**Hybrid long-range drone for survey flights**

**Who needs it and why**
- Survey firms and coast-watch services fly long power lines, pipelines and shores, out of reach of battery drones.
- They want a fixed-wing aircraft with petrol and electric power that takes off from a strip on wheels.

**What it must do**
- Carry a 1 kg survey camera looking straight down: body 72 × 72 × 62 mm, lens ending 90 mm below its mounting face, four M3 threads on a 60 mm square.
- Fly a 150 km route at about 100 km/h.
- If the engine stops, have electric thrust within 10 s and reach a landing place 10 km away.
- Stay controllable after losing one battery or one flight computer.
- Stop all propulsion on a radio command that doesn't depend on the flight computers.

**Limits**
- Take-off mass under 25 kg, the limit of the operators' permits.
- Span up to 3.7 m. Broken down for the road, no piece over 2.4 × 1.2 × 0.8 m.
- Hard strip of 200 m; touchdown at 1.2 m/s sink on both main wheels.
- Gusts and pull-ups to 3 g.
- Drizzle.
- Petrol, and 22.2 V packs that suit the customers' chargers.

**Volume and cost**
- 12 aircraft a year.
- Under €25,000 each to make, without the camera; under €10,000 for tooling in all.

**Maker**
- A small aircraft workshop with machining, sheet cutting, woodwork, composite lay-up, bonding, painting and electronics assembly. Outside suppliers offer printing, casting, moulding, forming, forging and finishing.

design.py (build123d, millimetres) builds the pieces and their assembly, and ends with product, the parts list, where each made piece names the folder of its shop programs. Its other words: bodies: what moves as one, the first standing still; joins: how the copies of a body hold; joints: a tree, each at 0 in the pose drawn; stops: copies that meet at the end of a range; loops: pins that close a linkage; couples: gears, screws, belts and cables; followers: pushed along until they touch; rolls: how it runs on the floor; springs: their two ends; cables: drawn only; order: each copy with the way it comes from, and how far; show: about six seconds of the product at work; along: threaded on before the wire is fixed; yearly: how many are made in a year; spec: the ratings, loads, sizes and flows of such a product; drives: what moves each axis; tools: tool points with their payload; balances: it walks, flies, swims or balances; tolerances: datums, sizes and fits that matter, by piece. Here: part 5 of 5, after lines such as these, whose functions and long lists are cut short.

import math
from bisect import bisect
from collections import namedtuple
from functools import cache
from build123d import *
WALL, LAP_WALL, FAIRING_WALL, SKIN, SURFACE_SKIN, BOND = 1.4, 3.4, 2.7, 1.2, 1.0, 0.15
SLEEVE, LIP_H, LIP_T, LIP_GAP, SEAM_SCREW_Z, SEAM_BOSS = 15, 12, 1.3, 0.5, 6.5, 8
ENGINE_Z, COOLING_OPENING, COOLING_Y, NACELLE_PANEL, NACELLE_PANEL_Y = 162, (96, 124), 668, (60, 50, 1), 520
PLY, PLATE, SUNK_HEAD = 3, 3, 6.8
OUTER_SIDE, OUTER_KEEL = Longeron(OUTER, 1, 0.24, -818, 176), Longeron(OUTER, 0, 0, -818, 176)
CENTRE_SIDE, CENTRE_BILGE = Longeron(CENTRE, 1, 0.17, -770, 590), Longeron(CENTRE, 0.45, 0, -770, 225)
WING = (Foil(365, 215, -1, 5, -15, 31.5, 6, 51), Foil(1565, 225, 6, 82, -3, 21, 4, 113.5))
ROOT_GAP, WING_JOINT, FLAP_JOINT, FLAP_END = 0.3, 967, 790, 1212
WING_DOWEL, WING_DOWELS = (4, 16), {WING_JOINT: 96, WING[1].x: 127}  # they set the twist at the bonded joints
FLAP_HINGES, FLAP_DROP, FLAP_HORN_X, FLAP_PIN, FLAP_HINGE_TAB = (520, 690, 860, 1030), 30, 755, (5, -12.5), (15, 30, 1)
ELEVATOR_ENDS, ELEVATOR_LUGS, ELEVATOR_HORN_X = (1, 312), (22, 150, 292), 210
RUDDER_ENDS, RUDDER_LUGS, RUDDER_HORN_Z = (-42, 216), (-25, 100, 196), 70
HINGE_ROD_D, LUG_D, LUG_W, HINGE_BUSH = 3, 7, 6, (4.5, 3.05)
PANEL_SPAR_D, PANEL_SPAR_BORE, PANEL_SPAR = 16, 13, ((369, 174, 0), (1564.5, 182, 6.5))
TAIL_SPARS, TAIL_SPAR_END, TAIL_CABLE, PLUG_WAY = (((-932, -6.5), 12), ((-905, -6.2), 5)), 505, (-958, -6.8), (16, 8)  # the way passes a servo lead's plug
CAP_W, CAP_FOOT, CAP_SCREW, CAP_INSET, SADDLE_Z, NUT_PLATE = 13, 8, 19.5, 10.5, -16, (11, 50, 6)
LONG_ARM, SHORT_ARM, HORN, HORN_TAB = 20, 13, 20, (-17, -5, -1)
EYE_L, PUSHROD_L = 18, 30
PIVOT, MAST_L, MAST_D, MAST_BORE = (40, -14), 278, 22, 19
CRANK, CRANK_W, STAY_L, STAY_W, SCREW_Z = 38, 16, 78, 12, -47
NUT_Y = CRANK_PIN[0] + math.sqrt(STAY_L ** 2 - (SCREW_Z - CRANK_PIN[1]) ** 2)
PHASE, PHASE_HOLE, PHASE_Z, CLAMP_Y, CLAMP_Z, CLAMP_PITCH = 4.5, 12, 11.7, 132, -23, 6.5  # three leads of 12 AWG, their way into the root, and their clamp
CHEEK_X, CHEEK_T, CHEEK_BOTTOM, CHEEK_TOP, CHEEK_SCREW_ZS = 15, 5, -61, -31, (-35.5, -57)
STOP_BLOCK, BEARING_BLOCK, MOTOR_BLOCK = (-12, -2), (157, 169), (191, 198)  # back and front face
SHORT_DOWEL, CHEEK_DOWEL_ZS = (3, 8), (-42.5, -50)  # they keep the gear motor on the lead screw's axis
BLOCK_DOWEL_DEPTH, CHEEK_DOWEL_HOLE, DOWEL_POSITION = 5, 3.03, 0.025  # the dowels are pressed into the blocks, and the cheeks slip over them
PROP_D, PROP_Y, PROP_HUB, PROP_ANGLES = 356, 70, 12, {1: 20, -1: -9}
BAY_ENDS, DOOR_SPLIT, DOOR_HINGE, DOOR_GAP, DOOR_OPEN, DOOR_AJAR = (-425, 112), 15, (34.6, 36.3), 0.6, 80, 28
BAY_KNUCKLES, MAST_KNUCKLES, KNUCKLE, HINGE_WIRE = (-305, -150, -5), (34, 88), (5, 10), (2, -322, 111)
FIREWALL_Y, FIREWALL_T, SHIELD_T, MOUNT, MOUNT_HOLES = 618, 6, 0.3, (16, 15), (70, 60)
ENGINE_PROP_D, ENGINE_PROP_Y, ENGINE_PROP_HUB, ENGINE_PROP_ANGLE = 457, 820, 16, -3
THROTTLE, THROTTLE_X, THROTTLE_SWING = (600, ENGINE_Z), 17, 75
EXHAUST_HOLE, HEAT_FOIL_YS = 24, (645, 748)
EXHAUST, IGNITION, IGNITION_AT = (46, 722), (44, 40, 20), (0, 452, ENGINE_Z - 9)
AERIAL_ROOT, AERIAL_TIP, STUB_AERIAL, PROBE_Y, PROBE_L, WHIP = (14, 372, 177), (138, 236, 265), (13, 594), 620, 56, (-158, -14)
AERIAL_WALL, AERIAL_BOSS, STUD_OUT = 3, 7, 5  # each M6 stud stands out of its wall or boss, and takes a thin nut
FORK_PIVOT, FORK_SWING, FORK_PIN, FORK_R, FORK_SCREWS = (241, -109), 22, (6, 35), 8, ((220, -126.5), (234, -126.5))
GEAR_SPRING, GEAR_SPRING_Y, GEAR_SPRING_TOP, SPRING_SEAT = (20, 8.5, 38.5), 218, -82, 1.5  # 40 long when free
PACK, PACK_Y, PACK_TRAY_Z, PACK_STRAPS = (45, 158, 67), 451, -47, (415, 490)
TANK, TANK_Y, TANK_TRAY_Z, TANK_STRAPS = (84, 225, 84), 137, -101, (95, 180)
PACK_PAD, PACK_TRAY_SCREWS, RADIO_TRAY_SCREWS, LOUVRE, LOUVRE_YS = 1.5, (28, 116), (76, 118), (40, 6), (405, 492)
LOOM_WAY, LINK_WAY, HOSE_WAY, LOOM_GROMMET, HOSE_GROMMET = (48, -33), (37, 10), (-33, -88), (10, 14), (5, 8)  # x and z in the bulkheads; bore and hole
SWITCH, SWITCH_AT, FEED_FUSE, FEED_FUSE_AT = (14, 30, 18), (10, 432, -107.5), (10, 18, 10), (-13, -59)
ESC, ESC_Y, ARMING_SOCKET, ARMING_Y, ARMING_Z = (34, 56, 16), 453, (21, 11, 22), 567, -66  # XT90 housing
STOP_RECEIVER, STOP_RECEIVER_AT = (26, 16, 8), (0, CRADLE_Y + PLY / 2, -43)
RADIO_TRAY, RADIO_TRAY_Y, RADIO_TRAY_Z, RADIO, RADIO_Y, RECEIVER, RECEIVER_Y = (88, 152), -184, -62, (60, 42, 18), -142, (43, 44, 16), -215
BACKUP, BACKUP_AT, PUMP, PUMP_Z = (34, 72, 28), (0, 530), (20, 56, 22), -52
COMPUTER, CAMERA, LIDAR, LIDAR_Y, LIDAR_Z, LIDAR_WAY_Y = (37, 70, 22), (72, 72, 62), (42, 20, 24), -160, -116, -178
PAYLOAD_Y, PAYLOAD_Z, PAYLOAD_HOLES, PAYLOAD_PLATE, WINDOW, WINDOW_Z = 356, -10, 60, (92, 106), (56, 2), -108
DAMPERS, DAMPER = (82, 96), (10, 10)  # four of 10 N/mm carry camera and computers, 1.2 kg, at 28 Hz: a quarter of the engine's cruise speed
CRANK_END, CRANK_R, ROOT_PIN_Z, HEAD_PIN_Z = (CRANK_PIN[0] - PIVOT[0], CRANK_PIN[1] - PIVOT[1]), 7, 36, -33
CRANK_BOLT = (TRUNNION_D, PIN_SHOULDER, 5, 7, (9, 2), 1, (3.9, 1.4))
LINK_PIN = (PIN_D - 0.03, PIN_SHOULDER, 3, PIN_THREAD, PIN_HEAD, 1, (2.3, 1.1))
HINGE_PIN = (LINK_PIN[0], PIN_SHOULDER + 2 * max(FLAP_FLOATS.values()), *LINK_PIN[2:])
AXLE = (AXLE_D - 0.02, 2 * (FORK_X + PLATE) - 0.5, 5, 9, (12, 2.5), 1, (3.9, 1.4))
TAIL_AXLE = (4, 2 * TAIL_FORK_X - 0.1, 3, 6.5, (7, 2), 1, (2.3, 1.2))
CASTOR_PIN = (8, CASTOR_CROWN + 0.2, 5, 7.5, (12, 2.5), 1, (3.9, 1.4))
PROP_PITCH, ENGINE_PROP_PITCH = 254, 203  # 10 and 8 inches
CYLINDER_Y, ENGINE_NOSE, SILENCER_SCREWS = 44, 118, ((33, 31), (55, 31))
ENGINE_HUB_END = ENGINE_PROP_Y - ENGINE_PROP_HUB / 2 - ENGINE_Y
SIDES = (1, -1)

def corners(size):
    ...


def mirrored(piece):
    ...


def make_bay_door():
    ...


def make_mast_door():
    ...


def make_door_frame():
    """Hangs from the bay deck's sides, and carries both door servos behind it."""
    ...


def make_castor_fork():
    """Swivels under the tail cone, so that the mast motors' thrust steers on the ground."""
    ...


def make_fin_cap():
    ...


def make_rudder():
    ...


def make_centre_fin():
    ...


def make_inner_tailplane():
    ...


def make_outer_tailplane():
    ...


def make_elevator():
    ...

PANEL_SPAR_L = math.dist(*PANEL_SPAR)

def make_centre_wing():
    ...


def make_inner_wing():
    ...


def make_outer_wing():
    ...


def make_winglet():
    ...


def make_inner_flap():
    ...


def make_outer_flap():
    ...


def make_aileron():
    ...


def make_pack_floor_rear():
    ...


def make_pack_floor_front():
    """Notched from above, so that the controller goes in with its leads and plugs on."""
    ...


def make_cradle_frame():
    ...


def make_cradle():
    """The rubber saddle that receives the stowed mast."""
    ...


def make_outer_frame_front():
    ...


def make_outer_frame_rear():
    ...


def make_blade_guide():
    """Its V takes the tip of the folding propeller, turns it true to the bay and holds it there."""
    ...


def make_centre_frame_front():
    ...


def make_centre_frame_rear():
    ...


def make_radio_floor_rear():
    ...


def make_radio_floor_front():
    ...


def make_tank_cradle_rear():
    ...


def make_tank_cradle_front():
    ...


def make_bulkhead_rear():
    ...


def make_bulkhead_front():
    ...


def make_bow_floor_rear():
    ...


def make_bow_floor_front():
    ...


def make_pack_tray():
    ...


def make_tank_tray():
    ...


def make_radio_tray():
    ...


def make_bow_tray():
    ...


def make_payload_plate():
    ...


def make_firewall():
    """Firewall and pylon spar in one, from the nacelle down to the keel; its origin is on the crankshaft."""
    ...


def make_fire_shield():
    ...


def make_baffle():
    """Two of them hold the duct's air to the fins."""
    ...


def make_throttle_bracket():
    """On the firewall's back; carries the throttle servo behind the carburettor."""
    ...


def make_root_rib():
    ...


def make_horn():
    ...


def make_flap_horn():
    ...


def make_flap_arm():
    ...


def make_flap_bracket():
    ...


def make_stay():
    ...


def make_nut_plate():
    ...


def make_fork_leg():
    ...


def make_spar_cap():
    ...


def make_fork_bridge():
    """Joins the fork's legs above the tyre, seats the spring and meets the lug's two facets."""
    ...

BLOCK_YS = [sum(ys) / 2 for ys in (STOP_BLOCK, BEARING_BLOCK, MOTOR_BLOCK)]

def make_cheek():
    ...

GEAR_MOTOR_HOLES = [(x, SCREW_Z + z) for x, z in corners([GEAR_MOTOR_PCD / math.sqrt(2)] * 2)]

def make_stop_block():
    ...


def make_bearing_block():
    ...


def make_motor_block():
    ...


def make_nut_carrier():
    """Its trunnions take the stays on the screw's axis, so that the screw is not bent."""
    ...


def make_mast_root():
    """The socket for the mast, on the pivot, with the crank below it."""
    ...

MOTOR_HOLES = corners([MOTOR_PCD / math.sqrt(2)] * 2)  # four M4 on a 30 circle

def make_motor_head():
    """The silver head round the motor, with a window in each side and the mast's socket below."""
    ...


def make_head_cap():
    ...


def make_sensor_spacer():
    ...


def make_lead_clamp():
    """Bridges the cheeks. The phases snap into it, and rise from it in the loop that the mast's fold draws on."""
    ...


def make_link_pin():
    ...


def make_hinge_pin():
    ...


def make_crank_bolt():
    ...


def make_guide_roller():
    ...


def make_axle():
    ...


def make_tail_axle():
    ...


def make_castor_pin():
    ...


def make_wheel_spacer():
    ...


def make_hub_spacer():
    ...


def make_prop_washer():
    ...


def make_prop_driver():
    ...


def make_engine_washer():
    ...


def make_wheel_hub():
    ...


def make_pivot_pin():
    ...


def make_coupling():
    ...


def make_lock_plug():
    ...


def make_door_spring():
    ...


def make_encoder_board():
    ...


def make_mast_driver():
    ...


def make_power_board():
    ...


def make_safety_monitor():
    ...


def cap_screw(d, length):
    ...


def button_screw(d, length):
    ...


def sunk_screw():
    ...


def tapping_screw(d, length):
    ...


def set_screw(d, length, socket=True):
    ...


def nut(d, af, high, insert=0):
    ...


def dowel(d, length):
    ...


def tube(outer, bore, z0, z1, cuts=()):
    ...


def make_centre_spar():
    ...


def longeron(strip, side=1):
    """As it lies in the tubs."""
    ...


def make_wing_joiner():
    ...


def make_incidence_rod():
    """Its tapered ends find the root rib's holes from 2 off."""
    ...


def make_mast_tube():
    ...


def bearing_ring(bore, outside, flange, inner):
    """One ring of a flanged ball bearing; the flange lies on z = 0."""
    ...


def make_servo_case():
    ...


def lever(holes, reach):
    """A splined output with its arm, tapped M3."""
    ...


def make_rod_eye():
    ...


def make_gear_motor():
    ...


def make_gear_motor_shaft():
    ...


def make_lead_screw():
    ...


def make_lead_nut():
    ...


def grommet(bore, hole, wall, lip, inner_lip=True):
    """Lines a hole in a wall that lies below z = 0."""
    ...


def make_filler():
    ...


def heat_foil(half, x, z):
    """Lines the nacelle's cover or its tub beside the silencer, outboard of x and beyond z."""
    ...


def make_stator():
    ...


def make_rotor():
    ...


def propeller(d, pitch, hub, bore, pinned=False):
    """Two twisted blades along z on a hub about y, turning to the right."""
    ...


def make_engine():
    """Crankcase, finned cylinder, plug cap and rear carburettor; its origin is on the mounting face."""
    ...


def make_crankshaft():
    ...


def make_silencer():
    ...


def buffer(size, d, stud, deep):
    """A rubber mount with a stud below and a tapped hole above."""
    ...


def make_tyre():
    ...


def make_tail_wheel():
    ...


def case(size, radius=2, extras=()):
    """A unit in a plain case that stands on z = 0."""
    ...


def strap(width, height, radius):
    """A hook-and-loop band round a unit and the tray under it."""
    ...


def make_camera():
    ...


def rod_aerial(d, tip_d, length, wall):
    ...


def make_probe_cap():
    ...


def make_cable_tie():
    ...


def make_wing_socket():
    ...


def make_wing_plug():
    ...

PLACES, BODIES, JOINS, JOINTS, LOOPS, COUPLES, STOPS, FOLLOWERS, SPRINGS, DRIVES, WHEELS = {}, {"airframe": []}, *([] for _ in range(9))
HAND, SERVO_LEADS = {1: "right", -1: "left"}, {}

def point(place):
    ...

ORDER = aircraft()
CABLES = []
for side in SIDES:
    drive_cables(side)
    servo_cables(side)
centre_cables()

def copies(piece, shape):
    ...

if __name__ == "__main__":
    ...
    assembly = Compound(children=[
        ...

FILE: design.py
        *copies("Bay door left", mirrored(make_bay_door())),  # Bay door left
        *copies("Mast door right", make_mast_door()),  # Mast door right
        *copies("Mast door left", mirrored(make_mast_door())),  # Mast door left
        *copies("Inner tailplane right", make_inner_tailplane()),  # Inner tailplane right
        *copies("Inner tailplane left", mirrored(make_inner_tailplane())),  # Inner tailplane left
        *copies("Outer tailplane right", make_outer_tailplane()),  # Outer tailplane right
        *copies("Outer tailplane left", mirrored(make_outer_tailplane())),  # Outer tailplane left
        *copies("Elevator right", make_elevator()),  # Elevator right
        *copies("Elevator left", mirrored(make_elevator())),  # Elevator left
        *copies("Centre wing right", make_centre_wing()),  # Centre wing right
        *copies("Centre wing left", mirrored(make_centre_wing())),  # Centre wing left
        *copies("Inner wing right", make_inner_wing()),  # Inner wing right
        *copies("Inner wing left", mirrored(make_inner_wing())),  # Inner wing left
        *copies("Outer wing right", make_outer_wing()),  # Outer wing right
        *copies("Outer wing left", mirrored(make_outer_wing())),  # Outer wing left
        *copies("Inner flap right", make_inner_flap()),  # Inner flap right
        *copies("Inner flap left", mirrored(make_inner_flap())),  # Inner flap left
        *copies("Outer flap right", make_outer_flap()),  # Outer flap right
        *copies("Outer flap left", mirrored(make_outer_flap())),  # Outer flap left
        *copies("Aileron right", make_aileron()),  # Aileron right
        *copies("Aileron left", mirrored(make_aileron())),  # Aileron left
        *copies("Winglet right", make_winglet()),  # Winglet right
        *copies("Winglet left", mirrored(make_winglet())),  # Winglet left
        *copies("Fin cap", make_fin_cap()),  # Fin cap
        *copies("Rudder", make_rudder()),  # Rudder
        *copies("Head cap", make_head_cap()),  # Head cap
        *copies("Door frame", make_door_frame()),  # Door frame
        *copies("Castor fork", make_castor_fork()),  # Castor fork
        *copies("Throttle bracket", make_throttle_bracket()),  # Throttle bracket
        *copies("Sensor spacer", make_sensor_spacer()),  # Sensor spacer
        *copies("Lead clamp", make_lead_clamp()),  # Lead clamp
        *copies("Centre fin", make_centre_fin()),  # Centre fin
        *copies("Pack floor rear", make_pack_floor_rear()),  # Pack floor rear
        *copies("Pack floor front", make_pack_floor_front()),  # Pack floor front
        *copies("Cradle frame", make_cradle_frame()),  # Cradle frame
        *copies("Outer frame front", make_outer_frame_front()),  # Outer frame front
        *copies("Outer frame rear", make_outer_frame_rear()),  # Outer frame rear
        *copies("Blade guide", make_blade_guide()),  # Blade guide
        *copies("Centre frame front", make_centre_frame_front()),  # Centre frame front
        *copies("Centre frame rear", make_centre_frame_rear()),  # Centre frame rear
        *copies("Radio floor rear", make_radio_floor_rear()),  # Radio floor rear
        *copies("Radio floor front", make_radio_floor_front()),  # Radio floor front
        *copies("Tank cradle rear", make_tank_cradle_rear()),  # Tank cradle rear
        *copies("Tank cradle front", make_tank_cradle_front()),  # Tank cradle front
        *copies("Bulkhead rear", make_bulkhead_rear()),  # Bulkhead rear
        *copies("Bulkhead front", make_bulkhead_front()),  # Bulkhead front
        *copies("Bow floor rear", make_bow_floor_rear()),  # Bow floor rear
        *copies("Bow floor front", make_bow_floor_front()),  # Bow floor front
        *copies("Pack tray", make_pack_tray()),  # Pack tray
        *copies("Tank tray", make_tank_tray()),  # Tank tray
        *copies("Radio tray", make_radio_tray()),  # Radio tray
        *copies("Bow tray", make_bow_tray()),  # Bow tray
        *copies("Firewall", make_firewall()),  # Firewall
        *copies("Root rib", make_root_rib()),  # Root rib
        *copies("Cradle", make_cradle()),  # Cradle
        *copies("Fire shield", make_fire_shield()),  # Fire shield
        *copies("Baffle", make_baffle()),  # Baffle
        *copies("Flap horn", make_flap_horn()),  # Flap horn
        *copies("Flap arm", make_flap_arm()),  # Flap arm
        *copies("Flap bracket", make_flap_bracket()),  # Flap bracket
        *copies("Fork leg", make_fork_leg()),  # Fork leg
        *copies("Fork bridge", make_fork_bridge()),  # Fork bridge
        *copies("Mast root", make_mast_root()),  # Mast root
        *copies("Horn", make_horn()),  # Horn
        *copies("Payload plate", make_payload_plate()),  # Payload plate
        *copies("Stay", make_stay()),  # Stay
        *copies("Spar cap", make_spar_cap()),  # Spar cap
        *copies("Nut plate", make_nut_plate()),  # Nut plate
        *copies("Cheek", make_cheek()),  # Cheek
        *copies("Stop block", make_stop_block()),  # Stop block
        *copies("Bearing block", make_bearing_block()),  # Bearing block
        *copies("Motor block", make_motor_block()),  # Motor block
        *copies("Motor head", make_motor_head()),  # Motor head
        *copies("Wheel hub", make_wheel_hub()),  # Wheel hub
        *copies("Wheel spacer", make_wheel_spacer()),  # Wheel spacer
        *copies("Hub spacer", make_hub_spacer()),  # Hub spacer
        *copies("Prop washer", make_prop_washer()),  # Prop washer
        *copies("Prop driver", make_prop_driver()),  # Prop driver
        *copies("Engine washer", make_engine_washer()),  # Engine washer
        *copies("Lock plug", make_lock_plug()),  # Lock plug
        *copies("Link pin", make_link_pin()),  # Link pin
        *copies("Hinge pin", make_hinge_pin()),  # Hinge pin
        *copies("Crank bolt", make_crank_bolt()),  # Crank bolt
        *copies("Axle", make_axle()),  # Axle

        *copies("Tail axle", make_tail_axle()),  # Tail axle
        *copies("Castor pin", make_castor_pin()),  # Castor pin
        *copies("Pivot pin", make_pivot_pin()),  # Pivot pin
        *copies("Coupling", make_coupling()),  # Coupling
        *copies("Nut carrier", make_nut_carrier()),  # Nut carrier
        *copies("Guide roller", make_guide_roller()),  # Guide roller
        *copies("Door spring", make_door_spring()),  # Door spring
        *copies("Encoder board", make_encoder_board()),  # Encoder board
        *copies("Mast driver", make_mast_driver()),  # Mast driver
        *copies("Power board", make_power_board()),  # Power board
        *copies("Safety monitor", make_safety_monitor()),  # Safety monitor
        *copies("Centre spar", make_centre_spar()),  # Centre spar
        *copies("Wing joiner", make_wing_joiner()),  # Wing joiner
        *copies("Panel spar", tube(PANEL_SPAR_D, PANEL_SPAR_BORE, 0, PANEL_SPAR_L)),  # Panel spar
        *copies("Incidence rod", make_incidence_rod()),  # Incidence rod
        *copies("Tail spar", tube(TAIL_SPARS[0][1], 10, -TAIL_SPAR_END, TAIL_SPAR_END)),  # Tail spar
        *copies("Tail rod", tube(TAIL_SPARS[1][1], 3, -TAIL_SPAR_END, TAIL_SPAR_END)),  # Tail rod
        *copies("Mast tube", make_mast_tube()),  # Mast tube
        *copies("Outer longeron right", longeron(OUTER_SIDE)),  # Outer longeron right
        *copies("Outer longeron left", longeron(OUTER_SIDE, -1)),  # Outer longeron left
        *copies("Keel longeron", longeron(OUTER_KEEL)),  # Keel longeron
        *copies("Centre longeron right", longeron(CENTRE_SIDE)),  # Centre longeron right
        *copies("Centre longeron left", longeron(CENTRE_SIDE, -1)),  # Centre longeron left
        *copies("Bilge longeron right", longeron(CENTRE_BILGE)),  # Bilge longeron right
        *copies("Bilge longeron left", longeron(CENTRE_BILGE, -1)),  # Bilge longeron left
        *copies("Flap rod", tube(HINGE_ROD_D, 0, -400, 400)),  # Flap rod
        *copies("Aileron hinge rod", tube(HINGE_ROD_D, 0, 0, WING[1].x - FLAP_END - 2)),  # Aileron hinge rod
        *copies("Elevator hinge rod", tube(HINGE_ROD_D, 0, 0, ELEVATOR_ENDS[1] - ELEVATOR_ENDS[0])),  # Elevator hinge rod
        *copies("Rudder hinge rod", tube(HINGE_ROD_D, 0, 0, RUDDER_ENDS[1] - RUDDER_ENDS[0])),  # Rudder hinge rod
        *copies("Hinge wire", tube(HINGE_WIRE[0], 0, *HINGE_WIRE[1:])),  # Hinge wire
        *copies("Hinge bush", tube(*HINGE_BUSH, -LUG_W / 2, LUG_W / 2)),  # Hinge bush
        *copies("Servo", make_servo_case()),  # Servo
        *copies("Servo arm", lever((SHORT_ARM, LONG_ARM), 6.9)),  # Servo arm
        *copies("Pushrod", set_screw(3, PUSHROD_L, socket=False)),  # Pushrod
        *copies("Rod eye", make_rod_eye()),  # Rod eye
        *copies("Gear motor", make_gear_motor()),  # Gear motor
        *copies("Gear motor shaft", make_gear_motor_shaft()),  # Gear motor shaft
        *copies("Lead screw", make_lead_screw()),  # Lead screw
        *copies("Lead nut", make_lead_nut()),  # Lead nut
        *copies("Pivot bearing outer ring", bearing_ring(8, 16, 18, False)),  # Pivot bearing outer ring
        *copies("Pivot bearing inner ring", bearing_ring(8, 16, 18, True)),  # Pivot bearing inner ring
        *copies("Small bearing outer ring", bearing_ring(6, 13, 15, False)),  # Small bearing outer ring
        *copies("Small bearing inner ring", bearing_ring(6, 13, 15, True)),  # Small bearing inner ring
        *copies("Motor stator", make_stator()),  # Motor stator
        *copies("Motor rotor", make_rotor()),  # Motor rotor
        *copies("Propeller right", propeller(PROP_D, PROP_PITCH, PROP_HUB, 8, pinned=True)),  # Propeller right
        *copies("Propeller left", mirrored(propeller(PROP_D, PROP_PITCH, PROP_HUB, 8, pinned=True))),  # Propeller left
        *copies("Engine propeller", propeller(ENGINE_PROP_D, ENGINE_PROP_PITCH, ENGINE_PROP_HUB, 10)),  # Engine propeller
        *copies("Engine", make_engine()),  # Engine
        *copies("Crankshaft", make_crankshaft()),  # Crankshaft
        *copies("Throttle lever", lever((LONG_ARM,), 13.3)),  # Throttle lever
        *copies("Silencer", make_silencer()),  # Silencer
        *copies("Engine mount", buffer(MOUNT, 5, 14, 6)),  # Engine mount
        *copies("Damper", buffer(DAMPER, 3, 5, 4)),  # Damper
        *copies("Tyre", make_tyre()),  # Tyre
        *copies("Gear spring", tube(*GEAR_SPRING[:2], 0, GEAR_SPRING[2])),  # Gear spring
        *copies("Tail wheel", make_tail_wheel()),  # Tail wheel
        *copies("Flight pack", case(PACK, 4)),  # Flight pack
        *copies("Pack pad", case((*PACK[:2], PACK_PAD), 0.3)),  # Pack pad
        *copies("Backup pack", case(BACKUP, 4)),  # Backup pack
        *copies("Motor controller", case(ESC)),  # Motor controller
        *copies("Stop receiver", case(STOP_RECEIVER, 1)),  # Stop receiver
        *copies("Arming socket", case(ARMING_SOCKET)),  # Arming socket
        *copies("Feed fuse", case(FEED_FUSE, 1)),  # Feed fuse
        *copies("Fuel tank", case(TANK, 16)),  # Fuel tank
        *copies("Fuel pump", case(PUMP, 5)),  # Fuel pump
        *copies("Camera", make_camera()),  # Camera
        *copies("Camera window", tube(WINDOW[0], 0, 0, WINDOW[1])),  # Camera window
        *copies("Flight computer", case(COMPUTER, 3)),  # Flight computer
        *copies("Radio", case(RADIO)),  # Radio
        *copies("Satellite receiver", case(RECEIVER, 4)),  # Satellite receiver
        *copies("Height sensor", case(LIDAR)),  # Height sensor
        *copies("Ignition module", case(IGNITION, 3)),  # Ignition module
        *copies("Command aerial", rod_aerial(11, 7, math.dist(AERIAL_ROOT, AERIAL_TIP), AERIAL_WALL)),  # Command aerial
        *copies("Stub aerial", rod_aerial(8, 8, 68, AERIAL_BOSS)),  # Stub aerial
        *copies("Air probe", rod_aerial(8, 6, PROBE_L, AERIAL_BOSS)),  # Air probe
        *copies("Probe cap", make_probe_cap()),  # Probe cap
        *copies("Filler", make_filler()),  # Filler
        *copies("Backup switch", case(SWITCH, 1)),  # Backup switch
        *copies("Ignition switch", case(SWITCH, 1)),  # Ignition switch
        *copies("Heat foil", heat_foil(1, COOLING_OPENING[0] / 2 + 1, LIP_H + 1)),  # Heat foil
        *copies("Tub foil", heat_foil(-1, EXHAUST[0] + EXHAUST_HOLE / 2 + 1, -4)),  # Tub foil
        *copies("Cable bush", grommet(10.2, PHASE_HOLE - 0.05, 5, 1, False)),  # Cable bush
        *copies("Vent grommet", grommet(*HOSE_GROMMET, WALL + 0.3, 1.5)),  # Vent grommet
        *copies("Hose grommet", grommet(*HOSE_GROMMET, PLY, 1.5)),  # Hose grommet
        *copies("Loom grommet", grommet(*LOOM_GROMMET, PLY, 1.5)),  # Loom grommet
        *copies("Wing socket", make_wing_socket()),  # Wing socket
        *copies("Wing plug", make_wing_plug()),  # Wing plug
        *copies("Pack strap", strap(PACK[0], PACK[2] + PACK_PAD, 4)),  # Pack strap
        *copies("Tank strap", strap(TANK[0], TANK[2], 16)),  # Tank strap
        *copies("Cable tie left", make_cable_tie()),  # Cable tie left
        *copies("Cable tie right", make_cable_tie()),  # Cable tie right
        *copies("Seam screw", tapping_screw(2.9, 9.5)),  # Seam screw
        *copies("Fin screw", tapping_screw(2.9, 13)),  # Fin screw
        *copies("Small screw", tapping_screw(2.2, 6.5)),  # Small screw
        *copies("Cap screw M2x10", cap_screw(2, 10)),  # Cap screw M2x10
        *copies("Cap screw M2.5x6", cap_screw(2.5, 6)),  # Cap screw M2.5x6
        *copies("Cap screw M2.5x8", cap_screw(2.5, 8)),  # Cap screw M2.5x8
        *copies("Cap screw M2.5x10", cap_screw(2.5, 10)),  # Cap screw M2.5x10
        *copies("Cap screw M3x6", cap_screw(3, 6)),  # Cap screw M3x6
        *copies("Cap screw M3x8", cap_screw(3, 8)),  # Cap screw M3x8
        *copies("Cap screw M3x16", cap_screw(3, 16)),  # Cap screw M3x16
        *copies("Cap screw M4x10", cap_screw(4, 10)),  # Cap screw M4x10
        *copies("Cap screw M4x30", cap_screw(4, 30)),  # Cap screw M4x30
        *copies("Cap screw M5x10", cap_screw(5, 10)),  # Cap screw M5x10
        *copies("Cap screw M5x30", cap_screw(5, 30)),  # Cap screw M5x30
        *copies("Button screw M3x10", button_screw(3, 10)),  # Button screw M3x10
        *copies("Cover screw", button_screw(3, 8)),  # Cover screw
        *copies("Button screw M4x8", button_screw(4, 8)),  # Button screw M4x8
        *copies("Button screw M4x10", button_screw(4, 10)),  # Button screw M4x10
        *copies("Sunk screw", sunk_screw()),  # Sunk screw
        *copies("Lock screw", button_screw(4, 25)),  # Lock screw
        *copies("Set screw M3x3", set_screw(3, 3)),  # Set screw M3x3
        *copies("Set screw M4x6", set_screw(4, 6)),  # Set screw M4x6
        *copies("Set screw M4x10", set_screw(4, 10)),  # Set screw M4x10
        *copies("Stop screw", set_screw(4, 25)),  # Stop screw
        *copies("Nut M3", nut(3, 5.5, 2.4)),  # Nut M3
        *copies("Nut M4", nut(4, 7, 3.2)),  # Nut M4
        *copies("Thin nut M6", nut(6, 10, 3)),  # Thin nut M6
        *copies("Lock nut M3", nut(3, 5.5, 2.4, 4)),  # Lock nut M3
        *copies("Lock nut M5", nut(5, 8, 4.7, 6.2)),  # Lock nut M5
        *copies("Lock nut M8", nut(8, 13, 6.8, 9.2)),  # Lock nut M8
        *copies("Lock nut M10", nut(10, 16, 8.4, 11.4)),  # Lock nut M10
        *copies("Washer M3", tube(7, 3.2, 0, 0.5)),  # Washer M3
        *copies("Washer M5", tube(10, 5.3, 0, 1)),  # Washer M5
        *copies("Large washer M5", tube(15, 5.3, 0, 1.2)),  # Large washer M5
        *copies("Insert M3", tube(4, 3, -5, 0)),  # Insert M3
        *copies("Insert M4", tube(5, 4, -6, 0)),  # Insert M4
        *copies("Insert M5", tube(6, 5, -8, 0)),  # Insert M5
        *copies("Dowel", dowel(3, 26)),  # Dowel
        *copies("Short dowel", dowel(*SHORT_DOWEL)),  # Short dowel
        *copies("Wing dowel", dowel(*WING_DOWEL)),  # Wing dowel
        *copies("Fork pin", dowel(*FORK_PIN)),  # Fork pin
        *copies("Magnet", tube(6, 0, 0, 3)),  # Magnet
        *copies("Angle magnet", tube(6, 0, 0, 3)),  # Angle magnet
    ])

PRINT, WOOD, ALLOY, STAINLESS = "PA12", "plywood", "aluminium 6061-T6", "stainless steel 303"
BLUE, ORANGE, CARBON, GRAPHITE = "#1f48cc paint", "#ff6a18 paint", "#1a1a1c plastic", "#38383a plastic"
SERVO = "slim digital CAN servo 30 x 10 x 35, 7.4 V, 1.2 N m, metal gears, keyed four-pin socket in its case, with aluminium arm"
GEAR_MOTOR = "planetary gear motor 22 mm, 24 V, 400 rpm, 0.15 N m"
SCREW_SET = "lead screw Tr8x2 with machined end and bronze nut"
MOTOR = "brushless outrunner motor 3523, 400 KV, 22.2 V 1000 W, shaft M8 with flat"
ENGINE = "single-cylinder two-stroke petrol motor 20 cm3, 1.8 kW, rear carburettor with return spring"


def made(folder, material, finish, **more):
    return {"folder": folder, "material": material, "finish": finish, **more}


def unit(name, material, finish, grams, threads=(), **more):
    return {"bought": name, "material": material, "finish": finish, "grams": grams, **({"threads": threads} if threads else {}), **more}


def tapped(d, start, end, male=False):
    return {"male": male, "d": d, "pitch": {2.5: 0.45, 3: 0.5, 4: 0.7, 5: 0.8, 6: 1, 8: 1.25, 10: 1.5}[d], "from": start, "to": end}


def pin_thread(pin):
    return tapped(pin[2], (0, 0, 0), (0, 0, -pin[3]), True)


def stud(wall):
    return [tapped(6, (0, 0, 0), (0, 0, -wall - STUD_OUT), True)]


def cross_thread(y, z, width, d=3):
    return tapped(d, (-width / 2, y, z), (width / 2, y, z))


def dowel_holes(spots):
    return [{"at": at, "size": "H7", "position": DOWEL_POSITION} for at in spots]


def block_tolerances(ys):
    """From the side that meets the cheek, the bore and the front face."""
    return {"datums": [(CHEEK_X, 2.5, SCREW_Z), (0, 0, SCREW_Z), (10, (ys[1] - ys[0]) / 2, SCREW_Z)],
            "features": dowel_holes((s * (CHEEK_X - 2), 0, z) for s in SIDES for z in CHEEK_DOWEL_ZS)}


def both(joint, value, left=1):
    return {f"right {joint}": value, f"left {joint}": value * left}


def bay_doors(opening):
    return {f"{hand} bay door {HAND[s]}": s * opening for hand in HAND.values() for s in SIDES}


product = {
    "name": "Three-fuselage hybrid long-range drone",
    "yearly": 12,
    "pieces": {
        "Outer bow tub": made("outer_bow_tub", PRINT, BLUE),
        "Outer mid tub": made("outer_mid_tub", PRINT, BLUE),
        "Outer aft tub": made("outer_aft_tub", PRINT, BLUE),
        "Bay deck": made("bay_deck", PRINT, BLUE),
        "Outer aft deck": made("outer_aft_deck", PRINT, BLUE),
        "Wheel fairing": made("wheel_fairing", PRINT, BLUE),
        "Centre bow tub": made("centre_bow_tub", PRINT, BLUE),
        "Centre mid tub": made("centre_mid_tub", PRINT, BLUE),
        "Centre aft tub": made("centre_aft_tub", PRINT, BLUE),
        "Avionics hatch": made("avionics_hatch", PRINT, BLUE),
        "Centre mid deck": made("centre_mid_deck", PRINT, BLUE),
        "Centre aft deck": made("centre_aft_deck", PRINT, BLUE),
        "Pylon": made("pylon", PRINT, BLUE),
        "Nacelle cover": made("nacelle_cover", PRINT, BLUE),
        "Outer tail cone": made("outer_tail_cone", PRINT, BLUE),
        "Centre tail cone": made("centre_tail_cone", PRINT, BLUE),
        "Fin": made("fin", PRINT, BLUE),
        "Fin hatch": made("fin_hatch", PRINT, BLUE),
        "Servo hatch right": made("servo_hatch_right", PRINT, BLUE),
        "Servo hatch left": made("servo_hatch_left", PRINT, BLUE),
        "Nose cover right": made("nose_cover_right", PRINT, BLUE),
        "Nose cover left": made("nose_cover_left", PRINT, BLUE),
        "Bay door right": made("bay_door_right", PRINT, BLUE),
        "Bay door left": made("bay_door_left", PRINT, BLUE),
        "Mast door right": made("mast_door_right", PRINT, BLUE),
        "Mast door left": made("mast_door_left", PRINT, BLUE),
        "Inner tailplane right": made("inner_tailplane_right", PRINT, BLUE),
        "Inner tailplane left": made("inner_tailplane_left", PRINT, BLUE),
        "Outer tailplane right": made("outer_tailplane_right", PRINT, BLUE),
        "Outer tailplane left": made("outer_tailplane_left", PRINT, BLUE),
        "Elevator right": made("elevator_right", PRINT, BLUE),
        "Elevator left": made("elevator_left", PRINT, BLUE),
        "Centre wing right": made("centre_wing_right", PRINT, BLUE),
        "Centre wing left": made("centre_wing_left", PRINT, BLUE),
        "Inner wing right": made("inner_wing_right", PRINT, BLUE),
        "Inner wing left": made("inner_wing_left", PRINT, BLUE),
        "Outer wing right": made("outer_wing_right", PRINT, BLUE),
        "Outer wing left": made("outer_wing_left", PRINT, BLUE),
        "Inner flap right": made("inner_flap_right", PRINT, BLUE),
        "Inner flap left": made("inner_flap_left", PRINT, BLUE),
        "Outer flap right": made("outer_flap_right", PRINT, BLUE),
        "Outer flap left": made("outer_flap_left", PRINT, BLUE),
        "Aileron right": made("aileron_right", PRINT, BLUE),
        "Aileron left": made("aileron_left", PRINT, BLUE),
        "Winglet right": made("winglet_right", PRINT, ORANGE),
        "Winglet left": made("winglet_left", PRINT, ORANGE),
        "Fin cap": made("fin_cap", PRINT, ORANGE),
        "Rudder": made("rudder", PRINT, ORANGE),
        "Head cap": made("head_cap", PRINT, "#b4b2ac paint"),
        "Door frame": made("door_frame", PRINT, "white plastic"),
        "Castor fork": made("castor_fork", PRINT, "black plastic"),
        "Throttle bracket": made("throttle_bracket", PRINT, "white plastic"),
        "Sensor spacer": made("sensor_spacer", PRINT, "white plastic"),
        "Lead clamp": made("lead_clamp", PRINT, "white plastic"),
        "Centre fin": made("centre_fin", WOOD, BLUE),
        "Pack floor rear": made("pack_floor_rear", WOOD, "plywood"),
        "Pack floor front": made("pack_floor_front", WOOD, "plywood"),
        "Cradle frame": made("cradle_frame", WOOD, "plywood"),
        "Outer frame front": made("outer_frame_front", WOOD, "plywood"),
        "Outer frame rear": made("outer_frame_rear", WOOD, "plywood"),
        "Blade guide": made("blade_guide", WOOD, "plywood"),
        "Centre frame front": made("centre_frame_front", WOOD, "plywood"),
        "Centre frame rear": made("centre_frame_rear", WOOD, "plywood"),
        "Radio floor rear": made("radio_floor_rear", WOOD, "plywood"),
        "Radio floor front": made("radio_floor_front", WOOD, "plywood"),
        "Tank cradle rear": made("tank_cradle_rear", WOOD, "plywood"),
        "Tank cradle front": made("tank_cradle_front", WOOD, "plywood"),
        "Bulkhead rear": made("bulkhead_rear", WOOD, "plywood"),
        "Bulkhead front": made("bulkhead_front", WOOD, "plywood"),
        "Bow floor rear": made("bow_floor_rear", WOOD, "plywood"),
        "Bow floor front": made("bow_floor_front", WOOD, "plywood"),
        "Pack tray": made("pack_tray", WOOD, "plywood"),
        "Tank tray": made("tank_tray", WOOD, "plywood"),
        "Radio tray": made("radio_tray", WOOD, "plywood"),
        "Bow tray": made("bow_tray", WOOD, "plywood"),
        "Firewall": made("firewall", WOOD, "plywood"),
        "Root rib": made("root_rib", WOOD, "plywood"),
        "Cradle": made("cradle", "rubber EPDM", "black rubber"),
        "Fire shield": made("fire_shield", "stainless steel 304", "stainless steel"),
        "Baffle": made("baffle", ALLOY, "aluminium"),
        "Flap horn": made("flap_horn", ALLOY, "black anodised aluminium", threads=[cross_thread(*FLAP_PIN, PLATE)]),
        "Flap arm": made("flap_arm", ALLOY, "black anodised aluminium", threads=[cross_thread(0, -FLAP_DROP, PLATE)]),
        "Flap bracket": made("flap_bracket", ALLOY, "black anodised aluminium"),
        "Fork leg": made("fork_leg", ALLOY, "black anodised aluminium"),
        "Fork bridge": made("fork_bridge", ALLOY, "aluminium"),
        "Mast root": made("mast_root", ALLOY, "black anodised aluminium", threads=[cross_thread(*CRANK_END, CRANK_W, CRANK_BOLT[2])]),
        "Horn": made("horn", ALLOY, "aluminium", threads=[cross_thread(0, -HORN, PLATE)]),
        "Payload plate": made("payload_plate", ALLOY, "aluminium"),
        "Stay": made("stay", ALLOY, "aluminium"),
        "Spar cap": made("spar_cap", ALLOY, "aluminium"),
        "Nut plate": made("nut_plate", ALLOY, "aluminium", threads=[tapped(5, (0, s * CAP_SCREW, NUT_PLATE[2]), (0, s * CAP_SCREW, 0)) for s in SIDES]),
        "Cheek": made("cheek", ALLOY, "aluminium"),
        "Stop block": made("stop_block", ALLOY, "aluminium"),
        "Bearing block": made("bearing_block", ALLOY, "aluminium"),
        "Motor block": made("motor_block", ALLOY, "aluminium"),
        "Motor head": made("motor_head", ALLOY, "aluminium"),
        "Wheel hub": made("wheel_hub", ALLOY, "aluminium"),
        "Wheel spacer": made("wheel_spacer", ALLOY, "aluminium"),
        "Hub spacer": made("hub_spacer", ALLOY, "aluminium"),
        "Prop washer": made("prop_washer", ALLOY, "aluminium"),
        "Prop driver": made("prop_driver", ALLOY, "aluminium"),
        "Engine washer": made("engine_washer", ALLOY, "aluminium"),
        "Lock plug": made("lock_plug", ALLOY, "aluminium"),
        "Link pin": made("link_pin", STAINLESS, "stainless steel", threads=[pin_thread(LINK_PIN)]),
        "Hinge pin": made("hinge_pin", STAINLESS, "stainless steel", threads=[pin_thread(HINGE_PIN)]),
        "Crank bolt": made("crank_bolt", STAINLESS, "stainless steel", threads=[pin_thread(CRANK_BOLT)]),
        "Axle": made("axle", STAINLESS, "stainless steel", threads=[pin_thread(AXLE)]),
        "Tail axle": made("tail_axle", STAINLESS, "stainless steel", threads=[pin_thread(TAIL_AXLE)]),
        "Castor pin": made("castor_pin", STAINLESS, "stainless steel", threads=[pin_thread(CASTOR_PIN)]),
        "Pivot pin": made("pivot_pin", STAINLESS, "stainless steel"),
        "Coupling": made("coupling", STAINLESS, "stainless steel"),
        "Nut carrier": made("nut_carrier", "brass C360", "brass"),
        "Guide roller": made("guide_roller", STAINLESS, "stainless steel"),
        "Door spring": made("door_spring", "stainless steel 304", "stainless steel"),
        "Encoder board": made("encoder_board", "FR4", "#1d4a2c plastic"),
        "Mast driver": made("mast_driver", "FR4", "#1d4a2c plastic"),
        "Power board": made("power_board", "FR4", "#1d4a2c plastic"),
        "Safety monitor": made("safety_monitor", "FR4", "#1d4a2c plastic"),
        "Centre spar": unit("mandrel-wound carbon tube 25 x 21 H8, 730 long", "carbon fibre", CARBON, 163),
        "Wing joiner": unit("ground carbon joiner tube 20.9 h8 x 17, 525 long, chamfered", "carbon fibre", CARBON, 95),
        "Panel spar": unit("carbon tube 16 x 13, 1195.5 long", "carbon fibre", CARBON, 127),
        "Incidence rod": unit("carbon rod 8, 776 long, with tapered ends", "carbon fibre", CARBON, 60),
        "Tail spar": unit("carbon tube 12 x 10, 1010 long", "carbon fibre", CARBON, 54),
        "Tail rod": unit("carbon tube 5 x 3, 1010 long", "carbon fibre", CARBON, 20),
        "Mast tube": unit("carbon tube 22 x 19, 234 long", "carbon fibre", CARBON, 35),
        "Outer longeron right": unit("pultruded carbon strip 6 x 1, 995 long", "carbon fibre", CARBON, 9.3, flexible=True),
        "Outer longeron left": unit("pultruded carbon strip 6 x 1, 995 long", "carbon fibre", CARBON, 9.3, flexible=True),
        "Keel longeron": unit("pultruded carbon strip 6 x 1, 995 long", "carbon fibre", CARBON, 9.3, flexible=True),
        "Centre longeron right": unit("pultruded carbon strip 6 x 1, 1362 long", "carbon fibre", CARBON, 12.7, flexible=True),
        "Centre longeron left": unit("pultruded carbon strip 6 x 1, 1362 long", "carbon fibre", CARBON, 12.7, flexible=True),
        "Bilge longeron right": unit("pultruded carbon strip 6 x 1, 998 long", "carbon fibre", CARBON, 9.3, flexible=True),
        "Bilge longeron left": unit("pultruded carbon strip 6 x 1, 998 long", "carbon fibre", CARBON, 9.3, flexible=True),
        "Flap rod": unit("carbon rod 3, 800 long", "carbon fibre", CARBON, 9),
        "Aileron hinge rod": unit("carbon rod 3, 351 long", "carbon fibre", CARBON, 4),
        "Elevator hinge rod": unit("carbon rod 3, 311 long", "carbon fibre", CARBON, 3.4),
        "Rudder hinge rod": unit("carbon rod 3, 258 long", "carbon fibre", CARBON, 2.8),
        "Hinge wire": unit("stainless wire 2, 433 long", "stainless steel 304", "stainless steel", 11),
        "Hinge bush": unit("polymer plain bearing 3 x 4.5 x 6", "PA6", "#3a3c40 plastic", 0.1),
        "Servo": unit(SERVO, "aluminium", "black anodised aluminium", 27),
        "Servo arm": unit(SERVO, "aluminium", "aluminium", 3, [tapped(3, (0, r, 5), (0, r, 2)) for r in (SHORT_ARM, LONG_ARM)]),
        "Pushrod": {"bought": "ROD M3x30"},
        "Rod eye": unit("rod eye M3, bore 4 H7", "aluminium", "aluminium", 1, [tapped(3, (0, EYE_L, 0), (0, EYE_L / 2 - 0.5, 0))]),
        "Gear motor": unit(GEAR_MOTOR, "steel", "steel", 75, [tapped(2.5, (x, z - SCREW_Z, 0), (x, z - SCREW_Z, -4)) for x, z in GEAR_MOTOR_HOLES]),
        "Gear motor shaft": unit(GEAR_MOTOR, "steel C45", "steel", 2),
        "Lead screw": unit(SCREW_SET, "stainless steel 304", "stainless steel", 31),
        "Lead nut": unit(SCREW_SET, "phosphor bronze", "bronze", 9),
        "Pivot bearing outer ring": unit("flanged ball bearing F688-2RS, 8 x 16 x 5", "stainless steel 420", "steel", 2.8),
        "Pivot bearing inner ring": unit("flanged ball bearing F688-2RS, 8 x 16 x 5", "stainless steel 420", "steel", 1.4),
        "Small bearing outer ring": unit("flanged ball bearing F686-2RS, 6 x 13 x 5", "stainless steel 420", "steel", 2),
        "Small bearing inner ring": unit("flanged ball bearing F686-2RS, 6 x 13 x 5", "stainless steel 420", "steel", 1),
        "Motor stator": unit(MOTOR, "aluminium and copper", "copper", 125, [tapped(4, (x, y, 50), (x, y, 45)) for x, y in MOTOR_HOLES]),
        "Motor rotor": unit(MOTOR, "steel", "#1f8fe0 paint", 95, [tapped(8, (0, 0, 91), (0, 0, 72), True)]),
        "Propeller right": unit("carbon propeller 14 x 10, right-hand, two pin holes on 15", "carbon fibre", GRAPHITE, 38),
        "Propeller left": unit("carbon propeller 14 x 10, left-hand, two pin holes on 15", "carbon fibre", GRAPHITE, 38),
        "Engine propeller": unit("carbon propeller 18 x 8", "carbon fibre", GRAPHITE, 85),
        "Engine": unit(ENGINE, "aluminium", "aluminium", 690, [tapped(4, (29, y, z), (20, y, z)) for y, z in SILENCER_SCREWS]),
        "Crankshaft": unit(ENGINE, "steel", "steel", 260, [tapped(10, (0, 0, ENGINE_HUB_END + 34), (0, 0, ENGINE_HUB_END + 12), True)]),
        "Throttle lever": unit(ENGINE, "steel", "zinc steel", 6, [tapped(3, (0, LONG_ARM, 5), (0, LONG_ARM, 2))]),
        "Silencer": unit("silencer for a 20 cm3 two-stroke", "aluminium", "aluminium", 90),
        "Engine mount": unit("rubber buffer mount 16 x 15 M5, stud and tapped hole", "steel and chloroprene", "black", 12, [tapped(5, (0, 0, 0), (0, 0, -14), True), tapped(5, (0, 0, 15), (0, 0, 9))]),
        "Damper": unit("gel isolator 10 x 10 M3, 10 N/mm, stud and tapped hole", "steel and silicone", "black", 2, [tapped(3, (0, 0, 0), (0, 0, -5), True), tapped(3, (0, 0, DAMPER[1]), (0, 0, DAMPER[1] - 4))]),
        "Tyre": unit("rubber tyre 75 x 24", "rubber", "black rubber", 42),
        "Gear spring": unit("elastomer spring 20 x 8.5 x 40, polyurethane 90 Shore A, 160 N/mm", "polyurethane rubber", "#d8b030 plastic", 13),
        "Tail wheel": unit("polyurethane tail wheel 36 x 12, plain bore 4", "polyurethane on nylon", "black plastic", 11),
        "Flight pack": unit("lithium-ion pack 6S2P of 21700 cells, 22.2 V 8 Ah 90 A, with protection, thermistor and XT90 plug", "lithium ion", "#30343c plastic", 920),
        "Pack pad": unit("self-adhesive anti-slip battery pad 1.5", "silicone rubber", "black rubber", 11),
        "Backup pack": unit("lithium iron phosphate pack 2S 6.6 V 2.5 Ah with protection and thermistor", "lithium iron phosphate", "#30343c plastic", 165),
        "Motor controller": unit("brushless speed controller 6S 80 A, reversible, with CAN, enable and encoder inputs and parking brake", "aluminium", "black anodised aluminium", 75),
        "Stop receiver": unit("flight termination receiver 868 MHz, 7.4 V 0.3 W, with a contact that opens on command", "ABS", "black plastic", 9),
        "Arming socket": unit("XT90 arming socket 90 A, with 80 A fuse in its loop plug", "PA6", "#e8c020 plastic", 20),
        "Feed fuse": unit("in-line holder with mini blade fuse 10 A 32 V", "PA6", "black plastic", 4),
        "Fuel tank": unit("fuel tank 1.5 l with clunk, filler and vent, filled", "HDPE", "white plastic", 1200),
        "Fuel pump": unit("fuel pump 7.4 V 2 W with filter and flow meter", "acetal", "black plastic", 48),
        "Camera": unit("survey camera 7.4 V 8 W with 35 mm lens", "magnesium and glass", "black plastic", 1000, [tapped(3, (x, y, 0), (x, y, -7)) for x, y in corners((PAYLOAD_HOLES, PAYLOAD_HOLES))]),
        "Camera window": unit("coated optical window 56 x 2", "glass", "clear", 12),
        "Flight computer": unit("flight computer 7.4 V 3 W with inertial unit, barometer and two CAN ports", "aluminium", "#d06a1c paint", 75),
        "Radio": unit("command and telemetry radio 7.4 V 4 W with stop channel", "aluminium", "black anodised aluminium", 65),
        "Satellite receiver": unit("satellite receiver with patch aerial and magnetometer, CAN, 0.6 W", "ABS", "black plastic", 40),
        "Height sensor": unit("laser height sensor 100 m, CAN, 0.6 W", "ABS", "black plastic", 28),
        "Ignition module": unit("electronic ignition 7.4 V 5 W with speed output", "steel", "zinc steel", 115),
        "Command aerial": unit("whip aerial 868 MHz, 204 long, M6 stud with coax tail", "ABS", "black plastic", 22, stud(AERIAL_WALL)),
        "Stub aerial": unit("stub aerial 2.4 GHz, 68 long, M6 stud with coax tail and plug", "ABS", "black plastic", 8, stud(AERIAL_BOSS)),
        "Air probe": unit("air data probe with CAN sensor, 0.3 W, M6 stud, lead with plug", "aluminium", "black anodised aluminium", 14, stud(AERIAL_BOSS)),
        "Probe cap": unit("protective cap 6", "PVC", "#d01820 plastic", 2),
        "Filler": unit("self-closing fuel filler valve 10, for petrol", "aluminium", "aluminium", 7),
        "Backup switch": unit("sealed slide switch 10 A with 7.5 A fuse and charging socket", "PA6", "black plastic", 14),
        "Ignition switch": unit("sealed slide switch 10 A with guard", "PA6", "#d01820 plastic", 10),
        "Heat foil": unit("self-adhesive heat foil 0.5, aluminised glass cloth", "glass cloth", "aluminium", 3),
        "Tub foil": unit("self-adhesive heat foil 0.5, aluminised glass cloth", "glass cloth", "aluminium", 2),
        "Cable bush": unit("cable bush 12 x 10.2", "rubber EPDM", "black rubber", 0.3),
        "Vent grommet": unit("grommet 5 x 8, for walls to 1.7", "rubber NBR", "black rubber", 0.3),
        "Hose grommet": unit("grommet 5 x 8, for walls of 3", "rubber NBR", "black rubber", 0.4),
        "Loom grommet": unit("grommet 10 x 14, for walls of 3", "rubber NBR", "black rubber", 0.6),
        "Wing socket": unit("six-pin wing socket 10 A", "PA6", "#2c8a3c plastic", 4),
        "Wing plug": unit("six-pin wing plug 10 A", "PA6", "#2c8a3c plastic", 4),
        "Pack strap": unit("hook-and-loop strap 16 x 280", "nylon", "#b02020 plastic", 4, flexible=True),
        "Tank strap": unit("hook-and-loop strap 16 x 400", "nylon", "black plastic", 6, flexible=True),
        "Cable tie left": unit("cable tie 4 x 100, red", "nylon", "#d01820 plastic", 0.5, flexible=True),
        "Cable tie right": unit("cable tie 4 x 100, grey", "nylon", "#55585c plastic", 0.5, flexible=True),
        "Seam screw": {"bought": "TAPPING 2.9x9.5"},
        "Fin screw": {"bought": "TAPPING 2.9x13"},
        "Small screw": {"bought": "TAPPING 2.2x6.5"},
        "Cap screw M2x10": {"bought": "ISO4762 M2x10"},
        "Cap screw M2.5x6": {"bought": "ISO4762 M2.5x6"},
        "Cap screw M2.5x8": {"bought": "ISO4762 M2.5x8"},
        "Cap screw M2.5x10": {"bought": "ISO4762 M2.5x10"},
        "Cap screw M3x6": {"bought": "ISO4762 M3x6"},
        "Cap screw M3x8": {"bought": "ISO4762 M3x8"},
        "Cap screw M3x16": {"bought": "ISO4762 M3x16"},
        "Cap screw M4x10": {"bought": "ISO4762 M4x10"},
        "Cap screw M4x30": {"bought": "ISO4762 M4x30"},
        "Cap screw M5x10": {"bought": "ISO4762 M5x10"},
        "Cap screw M5x30": {"bought": "ISO4762 M5x30"},
        "Button screw M3x10": {"bought": "ISO7380 M3x10"},
        "Cover screw": {"bought": "ISO7380 M3x8"},
        "Button screw M4x8": {"bought": "ISO7380 M4x8"},
        "Button screw M4x10": {"bought": "ISO7380 M4x10"},
        "Sunk screw": {"bought": "ISO10642 M3x8"},
        "Lock screw": {"bought": "ISO7380 M4x25"},
        "Set screw M3x3": {"bought": "ISO4026 M3x3"},
        "Set screw M4x6": {"bought": "ISO4026 M4x6"},
        "Set screw M4x10": {"bought": "ISO4026 M4x10"},
        "Stop screw": {"bought": "ISO4026 M4x25"},
        "Nut M3": {"bought": "ISO4032 M3"},
        "Nut M4": {"bought": "ISO4032 M4"},
        "Thin nut M6": {"bought": "ISO4035 M6"},
        "Lock nut M3": {"bought": "ISO10511 M3"},
        "Lock nut M5": {"bought": "ISO7040 M5"},
        "Lock nut M8": {"bought": "ISO7040 M8"},
        "Lock nut M10": {"bought": "ISO7040 M10"},
        "Washer M3": {"bought": "ISO7089 M3"},
        "Washer M5": {"bought": "ISO7089 M5"},
        "Large washer M5": unit("large washer ISO 7093 M5, 5.3 x 15 x 1.2", "stainless steel 304", "stainless steel", 1.5),
        "Insert M3": {"bought": "INSERT M3x5"},
        "Insert M4": {"bought": "INSERT M4x6"},
        "Insert M5": {"bought": "INSERT M5x8"},
        "Dowel": {"bought": "ISO2338 3x26"},
        "Short dowel": {"bought": "ISO2338 3x8"},
        "Wing dowel": {"bought": "ISO2338 4x16"},
        "Fork pin": {"bought": "ISO2338 6x35"},
        "Magnet": {"bought": "MAGNET 6x3"},
        "Angle magnet": unit("neodymium disc magnet 6 x 3, magnetised across its diameter", "neodymium", "nickel", 0.65),
    },
    "bodies": BODIES, "joins": JOINS, "joints": JOINTS, "loops": LOOPS, "couples": COUPLES, "stops": STOPS, "followers": FOLLOWERS, "springs": SPRINGS,
    # The aircraft balances at 62 to 72% of the mean chord, ahead of the neutral point that its long tail puts near 100%.
    # All three thrust lines lie high: the computers hold the thrust to 70 N in all until the elevators bite, and then to what these can trim; it lifts off at 22 m/s.
    # On the ground the mast motors steer, against castoring tail wheels, and brake by reversing; the wheels have no brakes.
    "drives": DRIVES, "cables": CABLES, "order": ORDER,
    "balances": True,
    # The dowels' holes are spotted, drilled and reamed on the mill, so that any cheek slips onto any pair of blocks.
    "tolerances": {"Cheek": {"datums": [(CHEEK_T / 2, NUT_Y, CHEEK_TOP - 3), (0, *PIVOT), (0, NUT_Y, CHEEK_BOTTOM)],
                             "features": dowel_holes((0, y, z) for y in BLOCK_YS[1:] for z in CHEEK_DOWEL_ZS)},
                   "Bearing block": block_tolerances(BEARING_BLOCK), "Motor block": block_tolerances(MOTOR_BLOCK)},
    "rolls": {"along": [0, 1, 0], "wheels": WHEELS},
    "tools": [{"on": "Payload plate-1", "at": point(Pos(0, PAYLOAD_Y, PAYLOAD_Z)), "payload_kg": 1}],
    "show": [
        {"move": {**both("aileron", 15, -1), **both("elevator", -30), **both("rudder", 25), **both("flap", 35)}, "seconds": 1},
        {"move": {**both("aileron", 0), **both("elevator", 0), **both("rudder", 0), "throttle": THROTTLE_SWING}, "seconds": 0.7},
        {"move": {"roll": 500, "engine propeller": 1080, "right propeller": 1080 - PROP_ANGLES[1], "left propeller": -1080 - PROP_ANGLES[-1]}, "seconds": 1.6, "steady": True},
        {"move": {**bay_doors(DOOR_OPEN), **both("flap", 0), "engine propeller": 1440}, "seconds": 0.6},
        {"move": {**both("mast", 90), "engine propeller": 2520}, "seconds": 1.8},
        {"move": {**bay_doors(0), "engine propeller": 2880}, "seconds": 0.6},
    ],
    "spec": {"size": [3300, None, None], "grams": 16000, "volts": 22.2, "hot": {"Silencer-1": 220},
             "loads": [{"joint": "right mast", "newton_metres": 15}]},
}
